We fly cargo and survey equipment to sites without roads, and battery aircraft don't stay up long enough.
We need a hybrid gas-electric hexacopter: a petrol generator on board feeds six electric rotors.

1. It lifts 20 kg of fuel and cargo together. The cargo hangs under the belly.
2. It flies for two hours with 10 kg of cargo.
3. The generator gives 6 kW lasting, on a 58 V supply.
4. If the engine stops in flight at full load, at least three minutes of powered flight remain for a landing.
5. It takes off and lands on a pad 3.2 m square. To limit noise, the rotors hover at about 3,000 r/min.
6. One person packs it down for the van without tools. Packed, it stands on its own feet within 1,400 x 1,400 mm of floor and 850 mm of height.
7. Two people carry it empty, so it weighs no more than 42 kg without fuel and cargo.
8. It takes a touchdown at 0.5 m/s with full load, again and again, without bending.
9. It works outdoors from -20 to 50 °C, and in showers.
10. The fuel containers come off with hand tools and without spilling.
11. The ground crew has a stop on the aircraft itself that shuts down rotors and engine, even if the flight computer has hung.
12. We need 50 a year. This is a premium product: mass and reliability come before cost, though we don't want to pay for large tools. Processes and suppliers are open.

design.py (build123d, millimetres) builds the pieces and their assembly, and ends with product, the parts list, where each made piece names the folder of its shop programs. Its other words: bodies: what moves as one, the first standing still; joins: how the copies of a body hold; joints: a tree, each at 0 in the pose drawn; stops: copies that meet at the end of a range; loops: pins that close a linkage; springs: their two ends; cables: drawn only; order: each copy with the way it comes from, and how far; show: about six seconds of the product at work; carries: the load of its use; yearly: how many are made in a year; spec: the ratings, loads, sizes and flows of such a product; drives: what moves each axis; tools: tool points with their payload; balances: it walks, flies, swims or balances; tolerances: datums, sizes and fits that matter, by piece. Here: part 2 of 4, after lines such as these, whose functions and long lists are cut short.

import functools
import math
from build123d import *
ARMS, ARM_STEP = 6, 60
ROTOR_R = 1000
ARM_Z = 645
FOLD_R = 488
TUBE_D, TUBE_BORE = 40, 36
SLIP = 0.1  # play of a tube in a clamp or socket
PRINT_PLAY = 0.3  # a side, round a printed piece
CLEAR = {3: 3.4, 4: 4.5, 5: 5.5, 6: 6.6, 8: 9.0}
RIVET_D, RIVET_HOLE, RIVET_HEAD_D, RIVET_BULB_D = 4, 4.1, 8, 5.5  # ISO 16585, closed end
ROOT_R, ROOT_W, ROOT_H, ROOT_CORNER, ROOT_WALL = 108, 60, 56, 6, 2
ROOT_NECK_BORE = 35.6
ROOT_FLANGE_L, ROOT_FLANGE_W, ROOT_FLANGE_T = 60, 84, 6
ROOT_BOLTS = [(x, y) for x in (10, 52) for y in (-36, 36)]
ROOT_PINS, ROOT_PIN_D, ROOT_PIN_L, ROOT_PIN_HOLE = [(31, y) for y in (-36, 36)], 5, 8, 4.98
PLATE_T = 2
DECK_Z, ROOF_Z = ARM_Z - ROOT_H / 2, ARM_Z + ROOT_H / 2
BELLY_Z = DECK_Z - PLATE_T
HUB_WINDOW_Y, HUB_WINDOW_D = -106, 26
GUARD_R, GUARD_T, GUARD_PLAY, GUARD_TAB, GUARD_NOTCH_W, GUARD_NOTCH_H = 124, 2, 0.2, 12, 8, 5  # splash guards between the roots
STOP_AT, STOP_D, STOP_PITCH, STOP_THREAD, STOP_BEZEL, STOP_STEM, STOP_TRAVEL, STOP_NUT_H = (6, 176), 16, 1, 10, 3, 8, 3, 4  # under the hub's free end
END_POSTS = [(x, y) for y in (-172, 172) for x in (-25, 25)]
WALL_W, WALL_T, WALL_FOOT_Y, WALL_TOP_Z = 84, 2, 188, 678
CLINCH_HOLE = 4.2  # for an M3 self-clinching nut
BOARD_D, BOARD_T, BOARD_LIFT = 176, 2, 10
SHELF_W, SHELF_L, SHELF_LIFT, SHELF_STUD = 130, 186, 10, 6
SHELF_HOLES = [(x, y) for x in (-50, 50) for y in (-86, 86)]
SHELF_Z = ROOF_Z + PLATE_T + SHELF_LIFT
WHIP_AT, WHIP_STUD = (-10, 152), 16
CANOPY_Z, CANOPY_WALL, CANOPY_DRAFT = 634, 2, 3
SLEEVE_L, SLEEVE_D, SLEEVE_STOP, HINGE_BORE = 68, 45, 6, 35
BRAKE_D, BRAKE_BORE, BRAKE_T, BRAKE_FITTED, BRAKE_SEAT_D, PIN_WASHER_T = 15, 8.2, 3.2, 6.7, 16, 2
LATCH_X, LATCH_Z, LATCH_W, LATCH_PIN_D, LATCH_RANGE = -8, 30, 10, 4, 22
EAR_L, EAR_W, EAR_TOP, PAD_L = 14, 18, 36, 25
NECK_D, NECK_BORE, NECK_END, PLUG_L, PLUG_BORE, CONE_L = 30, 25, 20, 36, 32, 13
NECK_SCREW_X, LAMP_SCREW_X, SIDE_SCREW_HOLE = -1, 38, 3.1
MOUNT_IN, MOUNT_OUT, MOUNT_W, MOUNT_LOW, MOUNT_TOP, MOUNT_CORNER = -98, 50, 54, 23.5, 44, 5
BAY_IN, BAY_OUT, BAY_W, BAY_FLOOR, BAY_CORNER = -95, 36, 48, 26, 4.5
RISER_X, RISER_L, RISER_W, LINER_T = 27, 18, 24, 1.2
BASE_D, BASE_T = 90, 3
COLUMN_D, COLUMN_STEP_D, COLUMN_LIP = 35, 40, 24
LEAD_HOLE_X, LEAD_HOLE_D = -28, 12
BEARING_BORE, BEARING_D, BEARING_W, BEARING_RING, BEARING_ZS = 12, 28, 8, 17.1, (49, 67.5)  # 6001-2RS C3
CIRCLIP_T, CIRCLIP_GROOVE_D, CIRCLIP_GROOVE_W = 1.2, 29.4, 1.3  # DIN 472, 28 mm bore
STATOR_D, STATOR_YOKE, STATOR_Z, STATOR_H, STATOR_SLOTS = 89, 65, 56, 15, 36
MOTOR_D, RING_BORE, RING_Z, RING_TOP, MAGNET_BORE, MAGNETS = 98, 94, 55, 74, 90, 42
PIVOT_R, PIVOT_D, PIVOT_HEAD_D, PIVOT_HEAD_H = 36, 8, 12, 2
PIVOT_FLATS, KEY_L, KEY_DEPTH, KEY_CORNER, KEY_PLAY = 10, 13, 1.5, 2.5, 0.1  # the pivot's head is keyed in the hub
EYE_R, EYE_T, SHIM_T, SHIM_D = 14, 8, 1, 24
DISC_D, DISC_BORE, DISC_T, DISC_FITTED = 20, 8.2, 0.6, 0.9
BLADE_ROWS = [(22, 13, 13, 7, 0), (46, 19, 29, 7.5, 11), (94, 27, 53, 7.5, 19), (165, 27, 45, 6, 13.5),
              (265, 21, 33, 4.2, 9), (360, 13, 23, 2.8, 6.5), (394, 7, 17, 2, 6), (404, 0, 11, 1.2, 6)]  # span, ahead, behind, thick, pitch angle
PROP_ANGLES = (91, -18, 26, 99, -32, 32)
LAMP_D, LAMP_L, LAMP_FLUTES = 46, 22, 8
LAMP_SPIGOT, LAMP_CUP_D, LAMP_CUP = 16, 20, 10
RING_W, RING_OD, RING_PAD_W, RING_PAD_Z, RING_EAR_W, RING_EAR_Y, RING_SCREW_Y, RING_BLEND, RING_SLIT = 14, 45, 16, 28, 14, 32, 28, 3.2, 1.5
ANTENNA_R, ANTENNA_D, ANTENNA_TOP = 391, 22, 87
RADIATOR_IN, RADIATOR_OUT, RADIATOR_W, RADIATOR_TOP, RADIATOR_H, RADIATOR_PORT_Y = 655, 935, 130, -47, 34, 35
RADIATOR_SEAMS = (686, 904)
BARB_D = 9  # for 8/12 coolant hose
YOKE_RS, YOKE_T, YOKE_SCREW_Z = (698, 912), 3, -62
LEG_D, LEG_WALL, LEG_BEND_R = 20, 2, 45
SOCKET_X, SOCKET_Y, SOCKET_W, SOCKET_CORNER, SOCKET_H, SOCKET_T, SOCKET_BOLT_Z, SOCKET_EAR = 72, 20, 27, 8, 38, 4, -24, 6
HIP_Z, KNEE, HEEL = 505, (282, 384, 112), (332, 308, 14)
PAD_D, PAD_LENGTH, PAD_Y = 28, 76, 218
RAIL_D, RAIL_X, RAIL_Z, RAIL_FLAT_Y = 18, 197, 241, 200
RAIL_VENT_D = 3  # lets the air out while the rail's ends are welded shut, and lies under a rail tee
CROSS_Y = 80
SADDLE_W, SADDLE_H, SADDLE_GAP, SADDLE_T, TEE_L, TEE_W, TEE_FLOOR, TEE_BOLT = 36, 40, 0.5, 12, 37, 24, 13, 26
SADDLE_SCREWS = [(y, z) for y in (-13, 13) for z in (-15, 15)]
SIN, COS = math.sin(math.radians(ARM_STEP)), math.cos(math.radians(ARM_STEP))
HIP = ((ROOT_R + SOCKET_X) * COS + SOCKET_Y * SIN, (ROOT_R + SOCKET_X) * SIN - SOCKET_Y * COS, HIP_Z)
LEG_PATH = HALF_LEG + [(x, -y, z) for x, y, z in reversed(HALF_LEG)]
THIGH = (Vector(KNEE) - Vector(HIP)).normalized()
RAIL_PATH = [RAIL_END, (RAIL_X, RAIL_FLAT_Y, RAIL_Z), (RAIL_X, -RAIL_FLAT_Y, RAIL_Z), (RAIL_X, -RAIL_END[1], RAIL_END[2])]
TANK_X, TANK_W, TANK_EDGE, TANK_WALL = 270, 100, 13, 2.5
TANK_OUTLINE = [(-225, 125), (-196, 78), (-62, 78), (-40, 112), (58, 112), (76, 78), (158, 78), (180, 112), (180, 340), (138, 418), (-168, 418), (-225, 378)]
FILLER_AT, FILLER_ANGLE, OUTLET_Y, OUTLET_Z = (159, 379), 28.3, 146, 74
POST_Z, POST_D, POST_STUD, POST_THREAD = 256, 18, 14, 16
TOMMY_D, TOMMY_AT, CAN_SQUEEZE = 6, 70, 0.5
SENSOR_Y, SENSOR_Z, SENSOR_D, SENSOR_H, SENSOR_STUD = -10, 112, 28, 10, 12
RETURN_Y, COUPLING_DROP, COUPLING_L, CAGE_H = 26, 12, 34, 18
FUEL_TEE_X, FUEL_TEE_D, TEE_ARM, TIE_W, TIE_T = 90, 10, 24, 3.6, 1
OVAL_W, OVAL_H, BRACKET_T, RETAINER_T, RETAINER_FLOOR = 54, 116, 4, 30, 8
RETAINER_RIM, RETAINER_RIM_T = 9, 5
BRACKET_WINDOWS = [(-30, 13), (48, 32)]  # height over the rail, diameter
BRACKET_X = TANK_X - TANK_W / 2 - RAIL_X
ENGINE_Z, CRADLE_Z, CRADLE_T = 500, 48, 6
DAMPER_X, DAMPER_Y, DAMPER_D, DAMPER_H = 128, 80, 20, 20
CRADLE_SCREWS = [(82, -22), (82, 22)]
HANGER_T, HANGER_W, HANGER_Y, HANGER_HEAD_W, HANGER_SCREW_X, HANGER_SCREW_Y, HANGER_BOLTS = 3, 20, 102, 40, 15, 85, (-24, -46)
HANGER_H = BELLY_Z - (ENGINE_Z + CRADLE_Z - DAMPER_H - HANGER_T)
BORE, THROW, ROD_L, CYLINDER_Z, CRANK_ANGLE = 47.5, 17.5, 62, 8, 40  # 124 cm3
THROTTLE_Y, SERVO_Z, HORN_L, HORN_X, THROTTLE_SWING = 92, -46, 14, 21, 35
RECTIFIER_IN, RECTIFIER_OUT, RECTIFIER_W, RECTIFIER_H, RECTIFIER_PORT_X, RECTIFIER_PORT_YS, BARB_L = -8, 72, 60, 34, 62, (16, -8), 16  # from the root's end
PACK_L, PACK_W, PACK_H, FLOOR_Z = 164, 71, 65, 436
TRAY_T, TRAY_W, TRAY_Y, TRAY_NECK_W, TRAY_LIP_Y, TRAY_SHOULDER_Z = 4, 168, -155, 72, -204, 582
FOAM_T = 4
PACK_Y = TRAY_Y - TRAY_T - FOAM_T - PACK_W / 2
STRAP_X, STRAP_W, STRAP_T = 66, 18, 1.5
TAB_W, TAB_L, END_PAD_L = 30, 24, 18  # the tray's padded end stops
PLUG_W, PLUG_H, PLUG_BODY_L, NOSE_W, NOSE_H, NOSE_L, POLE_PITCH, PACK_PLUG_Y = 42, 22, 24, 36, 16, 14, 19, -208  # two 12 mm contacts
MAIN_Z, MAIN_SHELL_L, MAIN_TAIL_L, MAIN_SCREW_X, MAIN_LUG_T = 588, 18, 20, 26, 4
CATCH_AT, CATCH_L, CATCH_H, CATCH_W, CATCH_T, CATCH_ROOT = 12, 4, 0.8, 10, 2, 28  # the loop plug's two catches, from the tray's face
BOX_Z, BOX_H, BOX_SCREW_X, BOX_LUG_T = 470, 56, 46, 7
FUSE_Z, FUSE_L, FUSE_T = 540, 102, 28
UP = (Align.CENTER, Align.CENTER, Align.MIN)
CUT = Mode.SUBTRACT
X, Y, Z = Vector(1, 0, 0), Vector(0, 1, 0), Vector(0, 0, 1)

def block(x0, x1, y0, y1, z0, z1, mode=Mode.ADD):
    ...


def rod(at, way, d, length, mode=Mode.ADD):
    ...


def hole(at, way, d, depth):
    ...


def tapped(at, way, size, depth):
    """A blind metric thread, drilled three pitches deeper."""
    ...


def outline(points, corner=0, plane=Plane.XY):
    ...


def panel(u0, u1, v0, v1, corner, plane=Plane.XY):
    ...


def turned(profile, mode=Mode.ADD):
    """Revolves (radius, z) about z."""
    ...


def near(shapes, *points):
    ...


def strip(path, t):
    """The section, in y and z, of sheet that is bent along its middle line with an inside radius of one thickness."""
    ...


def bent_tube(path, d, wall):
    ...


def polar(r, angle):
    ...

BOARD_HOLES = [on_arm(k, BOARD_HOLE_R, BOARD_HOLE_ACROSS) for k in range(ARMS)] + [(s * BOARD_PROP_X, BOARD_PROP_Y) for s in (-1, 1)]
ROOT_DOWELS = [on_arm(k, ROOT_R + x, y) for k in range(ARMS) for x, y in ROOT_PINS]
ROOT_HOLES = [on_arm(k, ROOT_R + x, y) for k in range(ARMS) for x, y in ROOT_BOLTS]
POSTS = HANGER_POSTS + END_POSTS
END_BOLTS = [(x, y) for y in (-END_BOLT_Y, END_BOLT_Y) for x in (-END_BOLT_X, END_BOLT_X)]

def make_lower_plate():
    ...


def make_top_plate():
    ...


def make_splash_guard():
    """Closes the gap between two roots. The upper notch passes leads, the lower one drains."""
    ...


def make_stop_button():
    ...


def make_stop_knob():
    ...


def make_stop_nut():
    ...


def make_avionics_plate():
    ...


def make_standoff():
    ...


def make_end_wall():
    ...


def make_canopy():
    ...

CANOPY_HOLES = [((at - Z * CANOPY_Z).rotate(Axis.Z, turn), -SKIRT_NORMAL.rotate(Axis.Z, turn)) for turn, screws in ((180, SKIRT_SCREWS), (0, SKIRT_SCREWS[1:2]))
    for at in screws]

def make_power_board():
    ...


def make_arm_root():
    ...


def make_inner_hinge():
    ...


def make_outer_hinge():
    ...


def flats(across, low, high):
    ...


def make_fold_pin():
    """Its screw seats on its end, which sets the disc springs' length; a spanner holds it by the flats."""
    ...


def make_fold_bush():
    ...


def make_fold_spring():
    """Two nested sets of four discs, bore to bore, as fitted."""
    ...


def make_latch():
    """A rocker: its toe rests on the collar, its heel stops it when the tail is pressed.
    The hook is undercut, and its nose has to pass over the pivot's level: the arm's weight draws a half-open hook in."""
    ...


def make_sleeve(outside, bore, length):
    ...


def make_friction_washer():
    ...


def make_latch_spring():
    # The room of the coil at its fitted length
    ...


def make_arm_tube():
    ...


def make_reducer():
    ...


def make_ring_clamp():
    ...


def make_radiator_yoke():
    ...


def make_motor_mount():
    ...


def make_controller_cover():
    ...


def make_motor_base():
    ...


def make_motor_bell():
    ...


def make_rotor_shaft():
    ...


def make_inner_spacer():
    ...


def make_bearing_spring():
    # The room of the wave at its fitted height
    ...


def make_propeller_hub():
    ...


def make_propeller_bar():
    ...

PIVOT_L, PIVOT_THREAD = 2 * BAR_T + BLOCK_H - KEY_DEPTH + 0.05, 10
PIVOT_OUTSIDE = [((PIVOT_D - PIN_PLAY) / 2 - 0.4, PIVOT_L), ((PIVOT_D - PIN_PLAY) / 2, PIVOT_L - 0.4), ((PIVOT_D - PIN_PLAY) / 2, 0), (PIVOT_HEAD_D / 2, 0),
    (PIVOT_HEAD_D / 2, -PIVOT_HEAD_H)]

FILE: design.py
def make_blade_pivot():
    with BuildPart() as part:
        turned(PIVOT_OUTSIDE + [(0, -PIVOT_HEAD_H), (0, PIVOT_L)])
        flats(PIVOT_FLATS, -PIVOT_HEAD_H, 0)
        tapped((0, 0, PIVOT_L), -Z, 5, PIVOT_THREAD)
    return part.part


def make_blade_spring():
    """As fitted, with its rim under the washer."""
    with BuildPart() as part:
        turned([(DISC_BORE / 2, 0), (DISC_D / 2, DISC_FITTED - DISC_T), (DISC_D / 2, DISC_FITTED), (DISC_BORE / 2, DISC_T)])
    return part.part


def aerofoil(span, ahead, behind, thick, angle, hand):
    shape = [(0, 0), (0.04, 0.38), (0.25, 0.62), (0.6, 0.45), (1, 0.04)], [(1, -0.04), (0.6, -0.22), (0.25, -0.38), (0.04, -0.25), (0, 0)]
    upper, lower = ([Vector(span, hand * (ahead - u * (ahead + behind)), (v - 0.12) * thick).rotate(Axis.X, hand * angle) for u, v in side] for side in shape)
    steps = [0, 1, 2.5, 4, 5.5]
    return Wire([Edge.make_spline(upper, parameters=steps), Edge.make_line(upper[-1], lower[0]),
        Edge.make_spline(lower, parameters=[5.5 - s for s in reversed(steps)])])


def make_blade(hand):
    """34 x 11 inch. hand 1 turns anticlockwise, seen from above."""
    with BuildPart() as part:
        add(Solid.make_loft([aerofoil(*row, hand) for row in BLADE_ROWS]))
        with BuildSketch():
            Circle(EYE_R)
            with Locations((12.5, 0)):
                Rectangle(25, 2 * EYE_R)
        extrude(amount=EYE_T / 2, both=True)
        Hole((PIVOT_D + SLIP) / 2)
    return part.part


def make_stator():
    with BuildPart() as part:
        with BuildSketch(Plane.XY.offset(STATOR_Z)):
            Circle(STATOR_D / 2)
            Circle(STATOR_YOKE / 2, mode=CUT)
            with PolarLocations(STATOR_D / 2 - 1, STATOR_SLOTS):
                Rectangle(4, 1.6, mode=CUT)
            Rectangle(STATOR_YOKE + 2, 6, rotation=90)
            with Locations((STATOR_YOKE / 4 + 1, 0)):
                Rectangle(STATOR_YOKE / 2, 6)
            Circle(COLUMN_STEP_D / 2 + 1)
            Circle((COLUMN_D + 0.05) / 2, mode=CUT)
        extrude(amount=STATOR_H)
        for z in (STATOR_Z - 6, STATOR_Z + STATOR_H):
            revolve(panel(STATOR_YOKE / 2 + 1, STATOR_D / 2 - 3.5, z, z + 6, 2, Plane.XZ), Axis.Z)
    return part.part


def make_magnet_ring():
    with BuildPart() as part:
        with BuildSketch(Plane.XY.offset(STATOR_Z)):
            with PolarLocations(MAGNET_BORE / 2 + 1.5, MAGNETS):
                Rectangle(3, 5.4)
        extrude(amount=STATOR_H)
        turned([(RING_BORE / 2, RING_Z), (MOTOR_D / 2, RING_Z), (MOTOR_D / 2, RING_TOP), (RING_BORE / 2, RING_TOP)])
    return part.part


def make_circlip():
    with BuildPart() as part:
        add(make_sleeve(CIRCLIP_GROOVE_D, 24.6, CIRCLIP_T))
        block(0, BEARING_D, -4, 4, 0, CIRCLIP_T, CUT)
    return part.part


ESC_IN, ESC_OUT, ESC_W, ESC_H = -88, 8, 30, 15


def make_cable_liner():
    """Lines the way of the leads from the tube up to the controller."""
    x0, x1, half, low = RISER_X - RISER_L / 2 + PRINT_PLAY, RISER_X + RISER_L / 2 - PRINT_PLAY, RISER_W / 2 - PRINT_PLAY, 11
    with BuildPart() as part:
        extrude(panel(x0, x1, -half, half, BAY_CORNER, Plane.XY.offset(low)), BAY_FLOOR - low)
        extrude(panel(x0 - 2, x1, -half, half, BAY_CORNER, Plane.XY.offset(BAY_FLOOR)), LINER_T)
        extrude(panel(x0 + LINER_T, x1 - LINER_T, LINER_T - half, half - LINER_T, BAY_CORNER - LINER_T), MOUNT_TOP, mode=CUT)
        hole((0, 0, 0), X, NECK_D + 2 * PRINT_PLAY, MOUNT_OUT)
    return part.part


def make_motor_controller():
    with BuildPart() as part:
        extrude(panel(ESC_IN, ESC_OUT, -ESC_W / 2, ESC_W / 2, 3, Plane.XY.offset(BAY_FLOOR)), ESC_H - 4)
        block(ESC_IN + 2, -52, -ESC_W / 2 + 2, ESC_W / 2 - 2, BAY_FLOOR, MOUNT_TOP)
    return part.part


def make_lamp():
    r = LAMP_D / 2
    with BuildPart() as part:
        turned([(0, -LAMP_SPIGOT), (NECK_D / 2, -LAMP_SPIGOT), (NECK_D / 2, 0), (r, 0), (r, 9), (r - 3, 16), (r - 9, LAMP_L - 1), (0, LAMP_L)])
        with Locations((0, 0, 9)), PolarLocations(r + 1, LAMP_FLUTES, 180 / LAMP_FLUTES):
            Cylinder(5, LAMP_L, align=UP, mode=CUT)
        extrude(panel(r - 8, r + 9, -9, 9, 6), 9)
        hole((0, 0, -LAMP_SPIGOT), Z, LAMP_CUP_D, LAMP_CUP)
        hole((0, -NECK_D, LAMP_SCREW_X - MOUNT_OUT), Y, 3, 2 * NECK_D)
    return part.part


# Landing gear and fuel cans


def make_leg_socket(hand):
    at = (SOCKET_X, hand * SOCKET_Y)
    with BuildPart() as part:
        with BuildSketch() as base:
            Polygon(*[(x + math.copysign(SOCKET_EAR, x - 30), y + math.copysign(SOCKET_EAR, y)) for x, y in ROOT_BOLTS[:2][::hand]][::-1],
                (ROOT_BOLTS[-1][0] + SOCKET_EAR, -hand * ROOT_FLANGE_W / 2), (SOCKET_X + SOCKET_W / 2 + 2, hand * 4),
                (SOCKET_X + SOCKET_W / 2 + 2, hand * ROOT_FLANGE_W / 2), align=None)
            fillet(base.vertices(), SOCKET_EAR)
            with Locations((28, 0)):
                RectangleRounded(32, 54, 8, mode=CUT)
        extrude(amount=SOCKET_T, dir=-Z)
        with BuildSketch():
            with Locations(at):
                RectangleRounded(SOCKET_W, SOCKET_W, SOCKET_CORNER)
        extrude(amount=-SOCKET_H)
        hole((*at, -SOCKET_T), -Z, LEG_D + 2 * SLIP, SOCKET_H)
        with Locations(*ROOT_BOLTS):
            Hole(CLEAR[4] / 2)
        hole((SOCKET_X - SOCKET_W, at[1], SOCKET_BOLT_Z), X, CLEAR[4], 2 * SOCKET_W)
    return part.part


LEG_HOLES = [(Vector(HIP[0], s * HIP[1], BELLY_Z + SOCKET_BOLT_Z), Vector(COS, s * SIN, 0)) for s in (1, -1)]


def make_leg_loop():
    with BuildPart() as part:
        bent_tube(LEG_PATH, LEG_D, LEG_WALL)
        for at, way in LEG_HOLES:
            hole(at - way * LEG_D, way, CLEAR[4], 2 * LEG_D)
    return part.part


def make_side_rail():
    with BuildPart() as part:
        bent_tube(RAIL_PATH, RAIL_D, LEG_WALL)
        for s in (1, -1):
            hole((HIP[0], s * HIP[1], HIP_Z), (THIGH.X, s * THIGH.Y, THIGH.Z), LEG_D + SLIP, 400)
        hole((RAIL_X, CROSS_Y, RAIL_Z), -X, RAIL_VENT_D, RAIL_D)
    return part.part


CROSS_L = 2 * (RAIL_X - TEE_FLOOR) - 1


def make_cross_tube():
    with BuildPart() as part:
        rod((-CROSS_L / 2, 0, 0), X, RAIL_D, CROSS_L)
        hole((-CROSS_L / 2, 0, 0), X, RAIL_D - 2 * LEG_WALL, CROSS_L)
        with Locations((TEE_BOLT - RAIL_X, 0), (RAIL_X - TEE_BOLT, 0)):
            Hole(CLEAR[4] / 2)
    return part.part


def make_skid_pad():
    """Half of a sleeve: a whole one wouldn't pass the loop's bends."""
    with BuildPart() as part:
        with BuildSketch(Plane.XZ):
            Circle(PAD_D / 2)
            Circle(LEG_D / 2, mode=CUT)
            split(bisect_by=Plane.XZ)
        extrude(amount=PAD_LENGTH / 2, both=True)
    return part.part


def make_rail_tee():
    with BuildPart() as part:
        extrude(panel(-SADDLE_W / 2, SADDLE_W / 2, -SADDLE_H / 2, SADDLE_H / 2, 4, Plane.YZ.offset(-SADDLE_T)), SADDLE_T - SADDLE_GAP)
        extrude(panel(-TEE_W / 2, TEE_W / 2, -TEE_W / 2, TEE_W / 2, 8, Plane.YZ.offset(-TEE_L)), TEE_L - SADDLE_T)
        hole((0, -SADDLE_W, 0), Y, RAIL_D, 2 * SADDLE_W)
        hole((-TEE_FLOOR, 0, 0), -X, RAIL_D + 2 * SLIP, TEE_L)
        with Locations((-TEE_BOLT, 0)):
            Hole(CLEAR[4] / 2)
        for y, z in SADDLE_SCREWS:
            hole((0, y, z), -X, CLEAR[4], SADDLE_T)
    return part.part


def oval(x, inset=0):
    with BuildSketch(Plane.YZ.offset(x)) as sketch:
        SlotOverall(OVAL_H - 2 * inset, OVAL_W - 2 * inset, rotation=90)
    return sketch.sketch


def make_tank_bracket():
    lift = POST_Z - RAIL_Z
    with BuildPart() as part:
        extrude(Pos(0, 0, lift) * oval(BRACKET_X), -BRACKET_T)
        extrude(panel(-SADDLE_W / 2, SADDLE_W / 2, -SADDLE_H / 2, lift + POST_D / 2, 4, Plane.YZ.offset(SADDLE_GAP)), BRACKET_X - SADDLE_GAP)
        hole((0, -SADDLE_W, 0), Y, RAIL_D, 2 * SADDLE_W)
        for y, z in SADDLE_SCREWS:
            tapped((SADDLE_GAP, y, z), X, 4, 10)
        tapped((BRACKET_X, 0, lift), -X, 8, POST_STUD + 1.5)
        for z, d in BRACKET_WINDOWS:
            hole((0, 0, z), X, d, BRACKET_X)
    return part.part


# The washer draws the retainer onto the can, and then seats on the post. The post's stud is set with high-strength retainer, so that the screw comes out first.
POST_L, RELIEF_D, RELIEF_W = TANK_W + RETAINER_FLOOR - CAN_SQUEEZE, 6.2, 2.5
WASHER_D, WASHER_T = 24, 2  # ISO 7093, M8
POST_OUTSIDE = [(3, -POST_STUD), (4, 1 - POST_STUD), (4, 0), (POST_D / 2, 0)]


def make_tank_post():
    with BuildPart() as part:
        turned([(0, -POST_STUD), *POST_OUTSIDE, (POST_D / 2, POST_L - 1), (POST_D / 2 - 1, POST_L), (0, POST_L)])
        turned([(RELIEF_D / 2, -RELIEF_W), (5, -RELIEF_W), (5, 0), (RELIEF_D / 2, 0)], CUT)
        tapped((0, 0, POST_L), -Z, 8, POST_THREAD)
        hole((-POST_D, 0, TOMMY_AT), X, TOMMY_D, 2 * POST_D)  # for the bar that tightens it
    return part.part


def make_tank_retainer():
    with BuildPart() as part:
        loft([oval(0), oval(RETAINER_T, 4)])
        fillet(part.edges().group_by(Axis.X)[-1], 6)
        loft([oval(0, -RETAINER_RIM), oval(RETAINER_RIM_T, 2 - RETAINER_RIM)])
        loft([oval(0, 3), oval(RETAINER_T - 3, 7.5)], mode=CUT)
        rod((0, 0, 0), X, WASHER_D + 7, RETAINER_T - 1)
        block(0, RETAINER_T - 2, -1.25, 1.25, 7 - OVAL_H / 2, OVAL_H / 2 - 7)
        hole((RETAINER_FLOOR, 0, 0), X, WASHER_D + 1, RETAINER_T)
        hole((0, 0, 0), X, POST_D + 2 * PRINT_PLAY + 0.2, RETAINER_T)
    return part.part


FILLER = Plane((0, *FILLER_AT), x_dir=X, z_dir=Y.rotate(Axis.X, FILLER_ANGLE))


def make_fuel_can():
    half = TANK_W / 2
    with BuildPart() as part:
        extrude(outline(TANK_OUTLINE, 20, Plane.YZ), half, both=True)
        fillet(part.edges().group_by(Axis.X)[0] + part.edges().group_by(Axis.X)[-1], TANK_EDGE)
        with BuildPart(mode=Mode.PRIVATE) as room:
            with BuildSketch(Plane.YZ):
                add(outline(TANK_OUTLINE, 20))
                offset(amount=-TANK_WALL - 2.5)
            extrude(amount=half - TANK_WALL - 2, both=True)
            fillet(room.edges().group_by(Axis.X)[0] + room.edges().group_by(Axis.X)[-1], TANK_EDGE - TANK_WALL - 2.5)
            block(-28, 28, 145, 190, 135, 315, CUT)
            hole((0, SENSOR_Y, SENSOR_Z), Z, 16, SENSOR_STUD)
            for y in (-CROSS_Y, CROSS_Y):
                hole((-half, y, POST_Z), X, POST_D + 8, TANK_W)
        rod(FILLER.origin - FILLER.z_dir, FILLER.z_dir, 42, 17)
        rod((0, OUTLET_Y, OUTLET_Z), Z, 28, 6)
        add(room.part, mode=CUT)
        hole(FILLER.origin - FILLER.z_dir * 10, FILLER.z_dir, 35, 30)
        for y, z in ((OUTLET_Y, OUTLET_Z), (RETURN_Y, SENSOR_Z)):
            hole((0, y, z), Z, 12, 16)
        hole((0, SENSOR_Y, SENSOR_Z), Z, 8, SENSOR_STUD)
        extrude(panel(-23, 23, 140, 310, 20, Plane.XZ.offset(-150)), -40, mode=CUT)  # hand grip
        extrude(panel(-24, 24, 335, 372, 6, Plane.XZ.offset(223)), 10, mode=CUT)
        for side in (-1, 1):
            with BuildSketch(Plane.YZ.offset(side * half)):
                with Locations((-10, 378)):
                    SlotOverall(250, 16)
                with Locations((-10, 350)):
                    SlotOverall(250, 8)
                with Locations((-180, 345)):
                    Circle(18)
            extrude(amount=2, both=True, mode=CUT)
        for y in (-CROSS_Y, CROSS_Y):
            hole((-half, y, POST_Z), X, POST_D + 0.6, TANK_W)
    return part.part


def make_filler_cap():
    with BuildPart() as part:
        turned([(0, 16), (21, 16), (21, 2), (27, 2), (27, 22), (24, 27), (16, 27), (16, 24), (0, 24)])
        with Locations((0, 0, 6)), PolarLocations(28.5, 10):
            Cylinder(3.5, 22, align=UP, mode=CUT)
        block(-16, 16, -2.5, 2.5, 24, 29)
    return part.part


def make_fuel_outlet(cage=0):
    """An elbow with a coupling whose halves both shut when it is parted. The float in an outlet's cage drops onto its seat when
    the fuel leaves it, so that the pump draws on the other can and not on air."""
    with BuildPart() as part:
        with BuildSketch():
            RegularPolygon(12.5, 6)
        extrude(amount=-20)
        rod((0, 0, 0), Z, 12, 9 + cage)
        if cage:
            hole((0, 0, 9), Z, 10, cage - 1)
            block(-6, 6, -2, 2, 9, 7 + cage, CUT)
        rod((0, 0, -COUPLING_DROP), -Y, 14, 24)
        rod((0, 0, -COUPLING_DROP), -Y, 7, COUPLING_L)
        hole((0, 0, -COUPLING_DROP - 2), Z, 5, 24)
        hole((0, 0, -COUPLING_DROP), -Y, 5, COUPLING_L)
    return part.part


def make_fuel_tee():
    with BuildPart() as part:
        rod((-FUEL_TEE_D, 0, 0), X, FUEL_TEE_D, 2 * FUEL_TEE_D)
        for d, mode in ((7, Mode.ADD), (5, CUT)):
            rod((-TEE_ARM, 0, 0), X, d, 2 * TEE_ARM, mode)
            rod((0, 0, 0), Z, d - 0.2, TEE_ARM, mode)
    return part.part


def make_cable_tie():
    """Round the cross tube and the fuel tee."""
    apart = (RAIL_D + FUEL_TEE_D) / 2
    slant = math.degrees(math.acos((RAIL_D - FUEL_TEE_D) / 2 / apart))
    with BuildPart() as part:
        with BuildSketch(Plane.YZ):
            for t, mode in ((TIE_T, Mode.ADD), (0, CUT)):
                (y0, z0), (y1, z1) = polar(RAIL_D / 2 + t, slant), polar(FUEL_TEE_D / 2 + t, slant)
                Polygon((y0, -z0), (apart + y1, -z1), (apart + y1, z1), (y0, z0), align=None, mode=mode)
                Circle(RAIL_D / 2 + t, mode=mode)
                with Locations((apart, 0)):
                    Circle(FUEL_TEE_D / 2 + t, mode=mode)
        extrude(amount=TIE_W / 2, both=True)
        block(-3, 3, -2.5, 2.5, -RAIL_D / 2 - 4.5, -RAIL_D / 2 - TIE_T / 2)
    return part.part


# Generator mounting and batteries

HANGER_PATH = [(HANGER_SCREW_Y - 9, -HANGER_T / 2), (HANGER_Y - HANGER_T / 2, -HANGER_T / 2), (HANGER_Y - HANGER_T / 2, HANGER_T / 2 - HANGER_H),
    (DAMPER_Y - 11, HANGER_T / 2 - HANGER_H)]


def make_generator_hanger():
    with BuildPart() as part:
        extrude(strip(HANGER_PATH, HANGER_T), HANGER_W / 2, both=True)
        extrude(panel(-HANGER_HEAD_W / 2 - 1, HANGER_HEAD_W / 2 + 1, HANGER_SCREW_Y - 9, HANGER_SCREW_Y + 7, 4), -HANGER_T)
        for x in (-HANGER_SCREW_X, HANGER_SCREW_X):
            hole((x, HANGER_SCREW_Y, 0), -Z, CLEAR[4], HANGER_T)
        hole((0, DAMPER_Y, -HANGER_H), Z, CLEAR[6], HANGER_T)
        for z in HANGER_BOLTS:
            hole((0, HANGER_Y, z), -Y, CLEAR[4], HANGER_T)
    return part.part


def make_cradle_wing():
    half = [(70, 34), (104, 50), (DAMPER_X - 10, 66), (DAMPER_X - 10, DAMPER_Y + 10), (DAMPER_X + 10, DAMPER_Y + 10), (DAMPER_X + 10, 52), (DAMPER_X - 6, 24)]
    with BuildPart() as part:
        extrude(outline([(x, -y) for x, y in half] + half[::-1], 9), CRADLE_T)
        with BuildSketch():
            SlotCenterPoint((105, 0), (105, 10), 16)
            for s in (-1, 1):
                SlotCenterPoint((116, s * 42), (122, s * 50), 11)
        extrude(amount=CRADLE_T, mode=CUT)
        with Locations(*CRADLE_SCREWS, (DAMPER_X, -DAMPER_Y), (DAMPER_X, DAMPER_Y)):
            Hole(CLEAR[6] / 2)
    return part.part


TRAY_PATH = [(TRAY_LIP_Y, BELLY_Z - TRAY_T / 2), (TRAY_Y - TRAY_T / 2, BELLY_Z - TRAY_T / 2), (TRAY_Y - TRAY_T / 2, FLOOR_Z - TRAY_T / 2),
    (PACK_Y - PACK_W / 2, FLOOR_Z - TRAY_T / 2)]
PACK_ZS = (FLOOR_Z + FOAM_T, FLOOR_Z + FOAM_T + PACK_H + 2 * STRAP_T)
PACK_TOP = PACK_ZS[1] + PACK_H
LIP_Z, TRAY_FACE_Y = BELLY_Z - TRAY_T, TRAY_Y - TRAY_T
MAIN_SCREWS = [(s * MAIN_SCREW_X, TRAY_FACE_Y, MAIN_Z) for s in (-1, 1)]
BOX_SCREWS = [(x, z) for z in (BOX_Z, FUSE_Z) for x in (-BOX_SCREW_X, BOX_SCREW_X)]
PACK_MIDDLES = [z + PACK_H / 2 for z in PACK_ZS]
TAB_X = PACK_L / 2 + FOAM_T
TAB_ROOT_X = TAB_X - TRAY_T


def make_battery_tray():
    half = [(TRAY_W / 2, FLOOR_Z - 10), (TRAY_W / 2, TRAY_SHOULDER_Z), (TRAY_NECK_W / 2, BELLY_Z - 14), (TRAY_NECK_W / 2, BELLY_Z + 10)]
    with BuildPart() as part:
        extrude(strip(TRAY_PATH, TRAY_T), TRAY_W / 2, both=True)
        extrude(outline(half + [(-x, z) for x, z in reversed(half)], 5, Plane.XZ), 300, mode=Mode.INTERSECT)
        for x, y in END_POSTS[:2] + END_BOLTS[:2]:
            hole((x, y, BELLY_Z), -Z, CLEAR[4], TRAY_T)
        for at in MAIN_SCREWS:
            hole(at, Y, 3, TRAY_T)
        with BuildSketch(Plane.XZ.offset(-TRAY_Y)):
            with Locations(*[(x, z) for x in (-STRAP_X, STRAP_X) for z in (PACK_ZS[1] - STRAP_T, PACK_TOP + TRAY_T / 2)]):
                SlotOverall(STRAP_W + 5, TRAY_T)
            with Locations((0, BOX_Z), (0, FUSE_Z)):
                RectangleRounded(60, 34, 6)
            with Locations((0, MAIN_Z)):
                RectangleRounded(NOSE_W + 1, NOSE_H + 1, 3)
            with Locations(*BOX_SCREWS):
                Circle(CLEAR[3] / 2)
            with Locations(*[(s * TRAY_W / 2, z) for s in (-1, 1) for z in PACK_MIDDLES]):  # reliefs beside the end stops
                Rectangle(TRAY_W - 2 * TAB_ROOT_X, TAB_W + 2 * TRAY_T)
        extrude(amount=TRAY_T, mode=CUT)
        for side in (-1, 1):
            for z in PACK_MIDDLES:
                with BuildSketch(Plane.XY.offset(z)) as tab:
                    Polygon(*[(side * x, y) for x, y in ((TAB_ROOT_X - 1, TRAY_Y), (TAB_X + TRAY_T, TRAY_Y), (TAB_X + TRAY_T, TRAY_FACE_Y - TAB_L),
                        (TAB_X, TRAY_FACE_Y - TAB_L), (TAB_X, TRAY_FACE_Y), (TAB_ROOT_X - 1, TRAY_FACE_Y))][::-side], align=None)
                    fillet(near(tab.vertices(), (side * TAB_X, TRAY_FACE_Y)), TRAY_T)
                    fillet(near(tab.vertices(), (side * (TAB_X + TRAY_T), TRAY_Y)), 2 * TRAY_T)
                extrude(amount=TAB_W / 2, both=True)
        with BuildSketch(Plane.XY.offset(FLOOR_Z)):
            with Locations((0, PACK_Y)), GridLocations(22, 0, 5, 1):
                SlotOverall(50, 12, rotation=90)
        extrude(amount=-TRAY_T, mode=CUT)
    return part.part


BACK_PAD_H = PACK_TOP - PACK_ZS[0] - 4
FLOOR_PAD_W = PACK_W - 2


def make_back_pad():
    """Between the straps; the screw heads lie in its holes."""
    with BuildPart() as part:
        extrude(panel(STRAP_W / 2 + 2 - STRAP_X, STRAP_X - STRAP_W / 2 - 2, 0, BACK_PAD_H, 4), FOAM_T)
        with Locations(*[(x, z - PACK_ZS[0]) for x, z in BOX_SCREWS]):
            Hole(4)
    return part.part


def make_end_pad():
    with BuildPart() as part:
        extrude(panel(0, END_PAD_L, -TAB_W / 2, TAB_W / 2, 2), FOAM_T)
    return part.part


def make_floor_pad():
    with BuildPart() as part:
        extrude(panel(-PACK_L / 2, PACK_L / 2, -FLOOR_PAD_W / 2, FLOOR_PAD_W / 2, 4), FOAM_T)
    return part.part


def plug_nose(plane):
    """Round both contacts, and keyed by two cut corners."""
    w, h = NOSE_W / 2, NOSE_H / 2
    return outline([(-w, -h), (w - 4, -h), (w, 4 - h), (w, h - 4), (w - 4, h), (-w, h)], 2, plane)


def plug(plane):
    """It stands out along the plane's z."""
    extrude(panel(-PLUG_W / 2, PLUG_W / 2, -PLUG_H / 2, PLUG_H / 2, 4, plane), PLUG_BODY_L)
    extrude(plug_nose(plane), -NOSE_L)


PACK_SOCKET = Plane((PACK_L / 2, PACK_PLUG_Y - PACK_Y, PACK_H / 2), x_dir=Y, z_dir=X)
MAIN_MOUTH = Plane.XZ.offset(MAIN_SHELL_L)


def make_battery():
    with BuildPart() as part:
        Box(PACK_L, PACK_W, PACK_H, align=UP)
        fillet(part.edges().filter_by(Axis.X), 3)
        extrude(plug_nose(PACK_SOCKET), -NOSE_L, mode=CUT)
    return part.part


def make_battery_plug():
    with BuildPart() as part:
        plug(PACK_SOCKET)
    return part.part


def make_main_socket():
    with BuildPart() as part:
        extrude(panel(-PLUG_W / 2, PLUG_W / 2, -PLUG_H / 2, PLUG_H / 2, 4, Plane.XZ), MAIN_SHELL_L)
        extrude(panel(-MAIN_SCREW_X - 5, MAIN_SCREW_X + 5, -6, 6, 4, Plane.XZ), MAIN_LUG_T)
        extrude(panel(-NOSE_W / 2, NOSE_W / 2, -NOSE_H / 2, NOSE_H / 2, 3, Plane.XZ), -MAIN_TAIL_L)
        for x, _, _ in MAIN_SCREWS:
            hole((x, 0, 0), -Y, CLEAR[3], MAIN_LUG_T)
        extrude(plug_nose(MAIN_MOUTH), -NOSE_L, mode=CUT)
        for s in (-1, 1):
            barb = [(s * PLUG_W / 2, -CATCH_AT), (s * (PLUG_W / 2 + CATCH_H), -CATCH_AT), (s * PLUG_W / 2, -CATCH_AT - CATCH_L)]
            extrude(outline(barb), CATCH_W / 2, both=True)
    return part.part


def make_main_plug():
    """Bridges the socket's two poles. Its catches open when their tails are squeezed, and it is pulled by its loop."""
    with BuildPart() as part:
        plug(MAIN_MOUTH)
        with BuildSketch():
            with Locations((0, -MAIN_SHELL_L - PLUG_BODY_L)):
                RectangleRounded(32, 44, 10)
                with Locations((0, -9)):
                    RectangleRounded(24, 18, 6, mode=CUT)
        extrude(amount=3, both=True)
        side, hook, tail = PLUG_W / 2, SLIP - CATCH_AT, -MAIN_SHELL_L - PLUG_BODY_L
        catch = [(side, -CATCH_ROOT), (side + CATCH_T, -CATCH_ROOT), (side + CATCH_T, hook), (side + SLIP, hook), (side + SLIP, hook + 2),
            (side + CATCH_T, hook + CATCH_L), (side + 2 * CATCH_T, hook + CATCH_L), (side + 2 * CATCH_T, tail), (side + CATCH_T, tail),
            (side + CATCH_T, -CATCH_ROOT - CATCH_T), (side, -CATCH_ROOT - CATCH_T)]
        for s in (-1, 1):
            extrude(outline([(s * x, y) for x, y in catch]), CATCH_W / 2, both=True)
    return part.part


def make_fuse_holder():
    with BuildPart() as part:
        extrude(panel(-FUSE_L / 2, FUSE_L / 2, -BOX_H / 2, BOX_H / 2, 3, Plane.XZ), -FUSE_T)
        chamfer(part.edges().group_by(Axis.Y)[-1], 2)
        for x in (-BOX_SCREW_X, BOX_SCREW_X):
            hole((x, 0, 0), Y, 3, BOX_LUG_T)
    return part.part


def make_level_sensor():
    with BuildPart() as part:
        rod((0, 0, 0), -Z, SENSOR_D, SENSOR_H)
        rod((0, 0, 0), Z, 8, SENSOR_STUD)
    return part.part


def make_battery_strap(floor):
    """Round one pack and the tray's back; floor: tray and pad under the pack."""
    front = PACK_Y - PACK_W / 2
    with BuildPart() as part:
        extrude(panel(front - STRAP_T, TRAY_Y + STRAP_T, -floor - STRAP_T, PACK_H + STRAP_T, STRAP_T, Plane.YZ), STRAP_W / 2, both=True)
        block(-STRAP_W, STRAP_W, front, TRAY_Y, -floor, PACK_H, CUT)
        block(-STRAP_W / 2 - 2, STRAP_W / 2 + 2, front - 5, front - STRAP_T, PACK_H - 40, PACK_H - 24)
    return part.part


# The bought generator set


def make_engine():
    with BuildPart() as part:
        Cylinder(44, 2 * CRADLE_Z)
        rod((0, 0, CRADLE_Z), Z, 44, 14)
        block(-24, 24, 0, 62, -26, 26)  # reed valve block
        for side in (-1, 1):
            with Locations(Plane((0, 0, side * CYLINDER_Z), z_dir=X * side)):
                add(make_cylinder())
            for x, y in CRADLE_SCREWS:
                rod((side * x, y, side * CYLINDER_Z), Z, 16, CRADLE_Z - side * CYLINDER_Z)
            block(side * 62, side * 98, 0, 42, -20, 20)  # exhaust flange
            rod((side * 104, -20, side * CYLINDER_Z - 14), -Y, BARB_D, 26)
            rod((side * 104, 20, side * CYLINDER_Z - 20), -Z, BARB_D, 24)
        Cylinder(38, 52, mode=CUT)
        for side in (-1, 1):
            hole((0, 0, side * CYLINDER_Z), X * side, BORE, 104)
            hole((0, 0, side * CYLINDER_Z), X * side, 10, 122)
            hole((0, 0, 0), Z * side, 35, 38)
            for x, y in CRADLE_SCREWS:
                hole((side * x, y, CRADLE_Z), -Z, 6, 12)
        hole((0, 0, 0), Z, 21, 70)
        hole((0, 0, 0), Y, 24, 62)
    return part.part


def make_cylinder():
    with BuildPart() as part:
        turned([(0, 20), (31, 20), (31, 52), (35, 56), (35, 108), (30, 117), (16, 122), (0, 122)])
    return part.part

def make_crankshaft():
    with BuildPart() as part:
        for side in (-1, 1):
            rod((0, 0, side * 12.5), Z * side, 56, 9)
            rod((0, 0, side * 21.5), Z * side, 22, 6.5)
            rod((side * THROW, 0, side * 3), Z * side, 14, 10)
        Cylinder(28, 7)
        rod((0, 0, 21), Z, 17, 83)
        rod((0, 0, -21), -Z, 17, 16.5)
    return part.part


def make_connecting_rod():
    with BuildPart() as part:
        with BuildSketch():
            Circle(10.5)
            with Locations((ROD_L, 0)):
                Circle(7.5)
            Polygon((0, -6), (ROD_L, -4), (ROD_L, 4), (0, 6), align=None)
            Circle(7.03, mode=CUT)
            with Locations((ROD_L, 0)):
                Circle(5.03, mode=CUT)
        extrude(amount=4.3, both=True)
    return part.part


def make_piston():
    with BuildPart() as part:
        rod((-14, 0, 0), X, BORE - 0.08, 35)
        block(-14, 12, -18, 18, -4.6, 4.6, CUT)
        hole((-14, 0, 0), X, BORE - 6, 5)
        Cylinder(5, 12)
    return part.part


def make_generator_stator():
    with BuildPart() as part:
        with BuildSketch(Plane.XY.offset(66)):
            Circle(62)
            with PolarLocations(58, 24):
                Rectangle(12, 2.5, mode=CUT)
        extrude(amount=26)
        rod((0, 0, CRADLE_Z + 14), Z, 44, 4)
        Hole(21 / 2)
    return part.part


def make_generator_rotor():
    with BuildPart() as part:
        turned([(8.5, 94), (20, 94), (20, 97), (62.8, 97), (62.8, 64), (68, 64), (68, 99), (66, 101), (20, 102), (20, 104), (8.5, 104)])
        with BuildSketch(Plane.XY.offset(90)):
            with PolarLocations(0, 10):
                add(outline([(26, -4), (59, -14.5), (59, 14.5), (26, 4)], 3))
        extrude(amount=20, mode=CUT)
        with Locations((0, 0, 104)), PolarLocations(14.5, 4):
            Cylinder(3.5, 3, align=UP)
    return part.part


def make_silencer():
    with BuildPart() as part:
        extrude(panel(-23, 23, 0, 44, 9, Plane.XY.offset(-100)), 130)
        rod((0, 40, -84), Y, 20, 22)
        extrude(panel(-22, 22, 1, 43, 8, Plane.XY.offset(-99)), 128, mode=CUT)
        hole((0, 42, -84), Y, 18, 22)
        for z in (-12, 12):
            rod((0, 44, z), Y, 10, 2)
    return part.part


def make_spark_plug():
    with BuildPart() as part:
        turned([(0, -14), (5, -14), (5, 0), (9, 0), (9, 9), (7.5, 9), (7.5, 34), (0, 34)])
        rod((0, 0, 26), -Y, 11, 20)
    return part.part


def make_throttle_body():
    with BuildPart() as part:
        rod((0, 62, 0), Y, 34, 64)
        block(-19, 19, THROTTLE_Y - 16, THROTTLE_Y + 16, SERVO_Z + 10, 19)
        rod((0, 70, 10), (0, 1, 3), 13, 30)  # injector
        hole((0, 62, 0), Y, 24, 64)
        hole((-19, THROTTLE_Y, 0), X, 5.05, 38)
    return part.part


def make_air_filter():
    with BuildPart() as part:
        turned([(12, 0), (36, 0), (40, 4), (40, 38), (35, 46), (25, 46), (24, 44), (0, 44), (0, 36), (12, 36)])
        with Locations((0, 0, 8)), PolarLocations(40, 24):
            Box(4, 4, 26, align=UP, mode=CUT)
    return part.part


def lever_arm():
    with BuildSketch(Plane.YZ.offset(HORN_X - 1.8)) as arm:
        SlotCenterPoint((HORN_L / 2, 0), (0, 0), 8)
    extrude(arm.sketch, 3.8)
    rod((HORN_X + 2, HORN_L, 0), X, 3, 4)
    rod((HORN_X + 5.4, HORN_L, 0), X, 6, 1.5)


def make_throttle_lever():
    with BuildPart() as part:
        lever_arm()
        rod((-19.2, 0, 0), X, 5, 40)
        rod((-19.2, 0, 0), -X, 8, 1.5)
        rod((0, 0, 0), Y.rotate(Axis.X, 45), 23.4, 1)
    return part.part


def make_servo_horn():
    with BuildPart() as part:
        lever_arm()
        rod((10, 0, 0), X, 6, 10)
    return part.part


def make_throttle_servo():
    with BuildPart() as part:
        block(-19, 19, -30, 10, -10, 10)
        hole((9.8, 0, 0), X, 6.05, 10)
    return part.part


def make_throttle_link():
    with BuildPart() as part:
        with BuildSketch(Plane.YZ.offset(HORN_X + 2.2)):
            SlotCenterPoint((0, -SERVO_Z / 2), (0, 0), 6)
            with Locations((0, 0), (0, -SERVO_Z)):
                Circle(1.53, mode=CUT)
        extrude(amount=3)
    return part.part


def make_bobbin(d, h, size, stud, top_stud):
    """A rubber mount with a stud below, and a stud or a thread on top."""
    with BuildPart() as part:
        turned([(0, 0), (d / 2, 0), (d / 2, h * 0.15), (d * 0.38, h * 0.4), (d * 0.38, h * 0.6), (d / 2, h * 0.85), (d / 2, h), (0, h)])
        rod((0, 0, 0), -Z, size, stud)
        if top_stud:
            rod((0, 0, h), Z, size, top_stud)
        else:
            hole((0, 0, h), -Z, size, 5)
    return part.part


def hanger_flange(reach):
    """The two-hole flange by which a pump or tank hangs on a generator hanger."""
    block(-math.copysign(8, reach), reach, 0, 3, HANGER_BOLTS[1] - 7, HANGER_BOLTS[0] + 7)
    for z in HANGER_BOLTS:
        hole((0, 0, z), Y, CLEAR[4], 3)


def make_header_tank():
    with BuildPart() as part:
        hanger_flange(-70)
        with BuildSketch(Plane.XY.offset(-70)):
            with Locations((-64, -18)):
                SlotOverall(54, 38, rotation=90)
        extrude(amount=72)
        rod((-64, -22, 2), Z, 24, 12)
        rod((-64, -22, 14), Z, 34, 9)
        for y in (-34, -4):
            rod((-64, y, -70), -Z, BARB_D, BARB_L)
    return part.part


def make_coolant_pump():
    with BuildPart() as part:
        hanger_flange(56)
        rod((42, -28, -45), Y, 40, 50)
        rod((42, 22, -45), Y, 48, 18)
        rod((42, 40, -45), Y, BARB_D, 14)
        rod((42, 31, -60), -Z, BARB_D, 24)
    return part.part


def make_fuel_pump():
    with BuildPart() as part:
        hanger_flange(40)
        rod((32, 14, -88), Z, 28, 70)
        rod((32, 14, -112), Z, 18, 24)
        rod((32, 14, -112), -Z, 7, 10)
        rod((32, 14, -61), -X, 7, 30)  # the outlet's hose passes below the flange
    return part.part


def make_ignition_module():
    with BuildPart() as part:
        hanger_flange(-40)
        extrude(panel(-50, -12, 3, 25, 3, Plane.XY.offset(-72)), 56)
    return part.part


def make_control_box():
    with BuildPart() as part:
        block(-BOX_SCREW_X - 5, BOX_SCREW_X + 5, 0, BOX_LUG_T, -8, 8)
        block(-40, 40, 0, 24, -BOX_H / 2, BOX_H / 2)
        with Locations((0, 24, 0)), GridLocations(9, 0, 9, 1):
            Box(2, 14, BOX_H)
        for x in (-BOX_SCREW_X, BOX_SCREW_X):
            hole((x, 0, 0), Y, 3, BOX_LUG_T)
    return part.part


def make_rectifier():
    """Hangs on the screws of a side arm's root; the coolant takes its 200 W away."""
    with BuildPart() as part:
        extrude(panel(RECTIFIER_IN, RECTIFIER_OUT, -RECTIFIER_W / 2, RECTIFIER_W / 2, 4), -RECTIFIER_H)
        extrude(panel(ROOT_BOLTS[0][0] - SOCKET_EAR, ROOT_BOLTS[-1][0] + SOCKET_EAR, -ROOT_FLANGE_W / 2, ROOT_FLANGE_W / 2, SOCKET_EAR), -SOCKET_T)
        with Locations(*ROOT_BOLTS):
            Hole(CLEAR[4] / 2)
        for y in RECTIFIER_PORT_YS:
            rod((RECTIFIER_PORT_X, y, -RECTIFIER_H), -Z, BARB_D, BARB_L)
    return part.part


def make_radiator():
    """Origin on the arm's axis, at the hub's centre."""
    half, low = RADIATOR_W / 2, RADIATOR_TOP - RADIATOR_H
    with BuildPart() as part:
        extrude(outline([(RADIATOR_IN, -half + 6), (RADIATOR_IN + 26, -half), (RADIATOR_OUT - 16, -half), (RADIATOR_OUT, -half + 20), (RADIATOR_OUT, half - 20),
            (RADIATOR_OUT - 16, half), (RADIATOR_IN + 26, half), (RADIATOR_IN, half - 6)], 6, Plane.XY.offset(low)), RADIATOR_H)
        fillet(part.edges().group_by(Axis.Z)[0] + part.edges().group_by(Axis.Z)[-1], 4)
        with BuildSketch(Plane.XY.offset(low)):
            with Locations(((YOKE_RS[0] + YOKE_RS[1]) / 2, 0)), GridLocations(0, 8, 1, 14):
                Rectangle(YOKE_RS[1] - YOKE_RS[0] - 16, 3)
        extrude(amount=RADIATOR_H, mode=CUT)
        for x in RADIATOR_SEAMS:  # where the end tanks meet the core
            with BuildSketch(Plane.YZ.offset(x)):
                with Locations((0, low + RADIATOR_H / 2)):
                    Rectangle(RADIATOR_W + 2, RADIATOR_H + 2)
                    RectangleRounded(RADIATOR_W - 2, RADIATOR_H - 2, 3, mode=CUT)
            extrude(amount=0.75, both=True, mode=CUT)
        for side in (-1, 1):
            rod(((YOKE_RS[0] + YOKE_RS[1]) / 2, side * half, YOKE_SCREW_Z), Y * side, 7.5, 1.5)  # rivet of the side plate
            rod((RADIATOR_IN + 17, side * RADIATOR_PORT_Y, low + 6), (-1, 0, -2), BARB_D, 18)
            for x in YOKE_RS:
                hole((x, side * half, YOKE_SCREW_Z), -Y * side, 4, 8)
    return part.part


def make_antenna():
    high, r = ANTENNA_TOP - RING_PAD_Z, ANTENNA_D / 2
    with BuildPart() as part:
        turned([(0, -6), (2.5, -6), (2.5, 0), (r, 0), (r, 16), (r - 1, 17), (r - 1, high - 2), (r - 3, high), (0, high)])
    return part.part


def make_radio_whip():
    with BuildPart() as part:
        rod((0, 0, 0), Z, 6, WHIP_STUD)
        rod((0, 0, 0), -Z, 11, 20)
        rod((0, 0, -15), (-0.3, 1, 0), 10, 160)
    return part.part


def make_case(length, width, height, cube=0):
    with BuildPart() as part:
        extrude(panel(-width / 2, width / 2, -length / 2, length / 2, 4), height)
        if cube:
            extrude(panel(-cube / 2, cube / 2, -cube / 2, cube / 2, 4, Plane.XY.offset(height)), 16)
    return part.part


def make_grommet(d, t, wall):
    r = d / 2
    with BuildPart() as part:
        turned([(r - wall, -wall), (r + 1, -wall), (r + 1, 0), (r, 0), (r, t), (r + 1, t), (r + 1, t + wall), (r - wall, t + wall)])
    return part.part


# Standard parts


def make_screw(size, length, button=False):
    """ISO 4762, or ISO 7380 with a button head."""
    d, h = {3: (5.7, 1.65), 4: (7.6, 2.2), 5: (9.5, 2.75), 6: (10.5, 3.3)}[size] if button else {3: (5.5, 3), 4: (7, 4), 6: (10, 6), 8: (13, 8)}[size]
    head = [(d / 2, 0.15 * h), (0.45 * d, 0.42 * h), (0.24 * d, h)] if button else [(d / 2, 0.9 * h), (0.45 * d, h)]
    with BuildPart() as part:
        turned([(0, -length), (0.39 * size, -length), (size / 2, 0.11 * size - length), (size / 2, 0), (d / 2, 0), *head, (0, h)])
        with BuildSketch(Plane.XY.offset(h)):
            RegularPolygon(size * (0.3 if button else 0.39), 6, major_radius=False)
        extrude(amount=-0.55 * h, mode=CUT)
    return part.part


def make_lock_nut(size):
    flats, body, high = {3: (5.5, 2.4, 4), 4: (7, 3.2, 5), 6: (10, 5.2, 7)}[size]
    with BuildPart() as part:
        with BuildSketch():
            RegularPolygon(flats / 2, 6, major_radius=False)
        extrude(amount=body)
        Cylinder(0.45 * flats, high, align=UP)
        Hole(size / 2)
    return part.part


def make_rivet(outside, bore):
    """A blind rivet as set, in the wall of a tube; its closed end leaves the cable way smooth."""
    grip, r, bulb = outside / 2 - math.sqrt(bore**2 - RIVET_BULB_D**2) / 2, RIVET_D / 2, RIVET_BULB_D / 2
    with BuildPart() as part:
        turned([(0, 1.3), (r, 1.3), (RIVET_HEAD_D / 2, 0.4), (RIVET_HEAD_D / 2, 0), (r, 0), (r, -grip), (bulb, -grip), (bulb, -grip - 1.5), (r - 0.5, -grip - 3),
            (0, -grip - 3)])
        hole((0, 0, 1.3), -Z, 2.2, 1)
    return part.part


def make_dowel(d, length):
    with BuildPart() as part:
        Cylinder(d / 2, length, align=UP)
        chamfer(part.edges().filter_by(GeomType.CIRCLE), d / 10)
    return part.part


def make_board_spacer():
    with BuildPart() as part:
        with BuildSketch():
            RegularPolygon(2.75, 6, major_radius=False)
        extrude(amount=BOARD_LIFT)
        Hole(3 / 2)
    return part.part


def make_clinch_nut():
    with BuildPart() as part:
        Cylinder(6.3 / 2, 1.5, align=UP)
        rod((0, 0, 0), -Z, CLINCH_HOLE, 0.9)
        Hole(3 / 2)
    return part.part


# Places

ALL, SIDE_ARMS, SLANT_ARMS = range(ARMS), (0, 3), (1, 2, 4, 5)
CORNERS = [(1, 1), (-1, 1), (1, -1), (-1, -1)]
ARM = [Rot(0, 0, ARM_STEP * k) * Pos(0, 0, ARM_Z) for k in ALL]
ROOT = [arm * Pos(ROOT_R, 0, 0) for arm in ARM]
HINGE = [arm * Pos(FOLD_R, 0, 0) for arm in ARM]
UNIT = [arm * Pos(ROTOR_R, 0, 0) for arm in ARM]
PROP = [UNIT[k] * Rot(0, 0, PROP_ANGLES[k] - ARM_STEP * k) for k in ALL]
BLADE = [PROP[k] * Rot(0, 0, turn) * Pos(PIVOT_R, 0, 0) for k in ALL for turn in (0, 180)]
SOCKET = {k: ROOT[k] * Pos(0, 0, BELLY_Z - ARM_Z) for k in SLANT_ARMS}
RECTIFIER = ROOT[0] * Pos(0, 0, BELLY_Z - ARM_Z)
RING = [ARM[k] * Pos(r, 0, 0) * Rot(flip, 0, 0) for k in SIDE_ARMS for r, flip in ((ANTENNA_R, 0), (YOKE_RS[0], 180), (YOKE_RS[1], 180))]
YOKE = [ARM[k] * Pos(r, 0, 0) for k in SIDE_ARMS for r in YOKE_RS]
SIDES = [Rot(0, 0, 0), Rot(0, 0, 180)]
SADDLE = [side * Pos(RAIL_X, y, RAIL_Z) for side in SIDES for y in (-CROSS_Y, CROSS_Y)]
TANK = [Pos(s * TANK_X, 0, 0) for s in (1, -1)]
ENGINE = Pos(0, 0, ENGINE_Z)
CRANK = ENGINE * Rot(0, 0, CRANK_ANGLE)
HANGER = [Pos(sx * DAMPER_X, 0, BELLY_Z) * Rot(0, 0, 0 if sy > 0 else 180) for sx, sy in CORNERS]
ROD_ANGLE = -math.degrees(math.asin(THROW * math.sin(math.radians(CRANK_ANGLE)) / ROD_L))


def facing(at, way):
    """The place of a screw, nut or pin whose own z points that way."""
    return Plane(at, z_dir=way).location


def point(place, *at):
    return [round(v, 2) for v in (place * Pos(*at)).position]


def heading(place, *way):
    return [round(v, 4) for v in ((place * Pos(*way)).position - place.position).normalized()]


if __name__ == "__main__":
    root, inner_hinge, outer_hinge, fold_pin, latch, spring = make_arm_root(), make_inner_hinge(), make_outer_hinge(), make_fold_pin(), make_latch(), make_latch_spring()
    tube, reducer, mount, cover, base, bell = make_arm_tube(), make_reducer(), make_motor_mount(), make_controller_cover(), make_motor_base(), make_motor_bell()
    shaft, inner_spacer, wave = make_rotor_shaft(), make_inner_spacer(), make_bearing_spring()
    hub, bar, pivot, blades = make_propeller_hub(), make_propeller_bar(), make_blade_pivot(), (make_blade(1), make_blade(-1))
    stator, magnets, circlip, controller, lamp = make_stator(), make_magnet_ring(), make_circlip(), make_motor_controller(), make_lamp()
    end_pad = make_end_pad()
    inner_ring, outer_ring = make_sleeve(BEARING_RING, BEARING_BORE, BEARING_W), make_sleeve(BEARING_D, BEARING_RING + 0.2, BEARING_W)
    bush, brake, pin_washer, shim, disc = make_fold_bush(), make_fold_spring(), make_sleeve(BRAKE_D, 5.3, PIN_WASHER_T), make_friction_washer(), make_blade_spring()
    latch_pin, root_pin, guard = make_dowel(LATCH_PIN_D, EAR_W), make_dowel(ROOT_PIN_D, ROOT_PIN_L), make_splash_guard()
    root_rivet, tube_rivet, reducer_rivet = make_rivet(SLEEVE_D, ROOT_NECK_BORE), make_rivet(SLEEVE_D, TUBE_BORE), make_rivet(TUBE_D, PLUG_BORE)
    standoff, end_wall, ring, yoke, radiator, antenna = make_standoff(), make_end_wall(), make_ring_clamp(), make_radiator_yoke(), make_radiator(), make_antenna()
    left_socket, right_socket, leg, rail, cross, pad = make_leg_socket(1), make_leg_socket(-1), make_leg_loop(), make_side_rail(), make_cross_tube(), make_skid_pad()
    tee, bracket, post, retainer = make_rail_tee(), make_tank_bracket(), make_tank_post(), make_tank_retainer()
    can, cap, outlet, fuel_tee, tie = make_fuel_can(), make_filler_cap(), make_fuel_outlet(CAGE_H), make_fuel_tee(), make_cable_tie()
    hanger, wing, battery, pack_plug, coupling = make_generator_hanger(), make_cradle_wing(), make_battery(), make_battery_plug(), make_fuel_outlet()
    straps = make_battery_strap(TRAY_T + FOAM_T), make_battery_strap(0)
    damper, bobbin, spacer = make_bobbin(DAMPER_D, DAMPER_H, 6, 12, 15), make_bobbin(10, SHELF_LIFT, 3, SHELF_STUD, 0), make_board_spacer()
    con_rod, piston, silencer, spark_plug, main_bearing = make_connecting_rod(), make_piston(), make_silencer(), make_spark_plug(), make_sleeve(35, 17.04, 10)
    m3x6, m3x8, m3x12, m4x8, m4x12, m4x16, m4x20, m6x16, m8x16 = (make_screw(*s)
        for s in ((3, 6), (3, 8), (3, 12), (4, 8), (4, 12), (4, 16), (4, 20), (6, 16), (8, 16)))
    b3x6, b3x8, b3x10, b4x8, b4x30, b4x35, b5x8, b5x10, b6x12 = (make_screw(*s, True) for s in ((3, 6), (3, 8), (3, 10), (4, 8), (4, 30), (4, 35), (5, 8),
        (5, 10), (6, 12)))
    liner, lead_grommet, washer = make_cable_liner(), make_grommet(LEAD_HOLE_D, BASE_T, 1.2), make_sleeve(WASHER_D, 8.4, WASHER_T)
    nut3, nut4, nut6, clinch, sensor = make_lock_nut(3), make_lock_nut(4), make_lock_nut(6), make_clinch_nut(), make_level_sensor()
    assembly = Compound(children=[
        Pos(0, 0, BELLY_Z) * make_lower_plate(),  # Lower plate-1
        Pos(0, 0, ROOF_Z) * make_top_plate(),  # Top plate-1
        Pos(0, 0, CANOPY_Z) * make_canopy(),  # Canopy-1
        *[facing(at + Z * CANOPY_Z, -way) * b3x6 for at, way in CANOPY_HOLES],  # Canopy screw
        *[facing(at + Z * CANOPY_Z + way * (CANOPY_WALL + WALL_T), way) * clinch for at, way in CANOPY_HOLES],  # Canopy nut
        *[Pos(x, y, DECK_Z) * standoff for x, y in POSTS],  # Standoff
        *[Pos(x, y, ROOF_Z + PLATE_T) * m4x8 for x, y in ROOT_HOLES + POSTS],  # Top plate screw
        *[facing((*at, BELLY_Z), -Z) * m4x8 for at in ROOT_HOLES[12:16] + END_POSTS[2:]],  # Lower plate screw
        *[Pos(x, y, z) * root_pin for z in (BELLY_Z, ROOF_Z + PLATE_T - ROOT_PIN_L) for x, y in ROOT_DOWELS],  # Root dowel
        *[Rot(0, 0, ARM_STEP * (k + 0.5)) * Plane((GUARD_R, 0, ARM_Z), x_dir=Y, z_dir=X).location * guard for k in ALL],  # Splash guard
        *[side * Pos(0, 0, DECK_Z) * end_wall for side in SIDES[::-1]],  # End wall
        *[facing((x, y, LIP_Z), -Z) * m4x16 for x, y in END_BOLTS[:2]],  # Tray bolt
        *[facing((x, y, BELLY_Z), -Z) * m4x12 for x, y in END_BOLTS[2:]],  # End wall screw
        *[Pos(x, y, DECK_Z + WALL_T) * nut4 for x, y in END_BOLTS],  # End wall nut
        Pos(0, HUB_WINDOW_Y, BELLY_Z) * make_grommet(HUB_WINDOW_D, PLATE_T, 2),  # Grommet-1
        Pos(*STOP_AT, BELLY_Z) * make_stop_button(),  # Stop button-1
        Pos(*STOP_AT, BELLY_Z) * make_stop_knob(),  # Stop knob-1
        Pos(*STOP_AT, DECK_Z) * make_stop_nut(),  # Stop button nut-1
        *[Pos(x, y, DECK_Z) * spacer for x, y in BOARD_HOLES],  # Board spacer
        *[facing((x, y, BELLY_Z), -Z) * m3x6 for x, y in BOARD_HOLES],  # Spacer screw
        Pos(0, 0, DECK_Z + BOARD_LIFT) * make_power_board(),  # Power board-1
        *[Pos(x, y, DECK_Z + BOARD_LIFT + BOARD_T) * m3x6 for x, y in BOARD_HOLES],  # Board screw
        *[Pos(x, y, ROOF_Z + PLATE_T) * bobbin for x, y in SHELF_HOLES],  # Avionics damper
        *[facing((x, y, ROOF_Z), -Z) * nut3 for x, y in SHELF_HOLES],  # Avionics nut
        Pos(0, 0, SHELF_Z) * make_avionics_plate(),  # Avionics plate-1
        *[Pos(x, y, SHELF_Z + PLATE_T) * m3x6 for x, y in SHELF_HOLES],  # Avionics screw
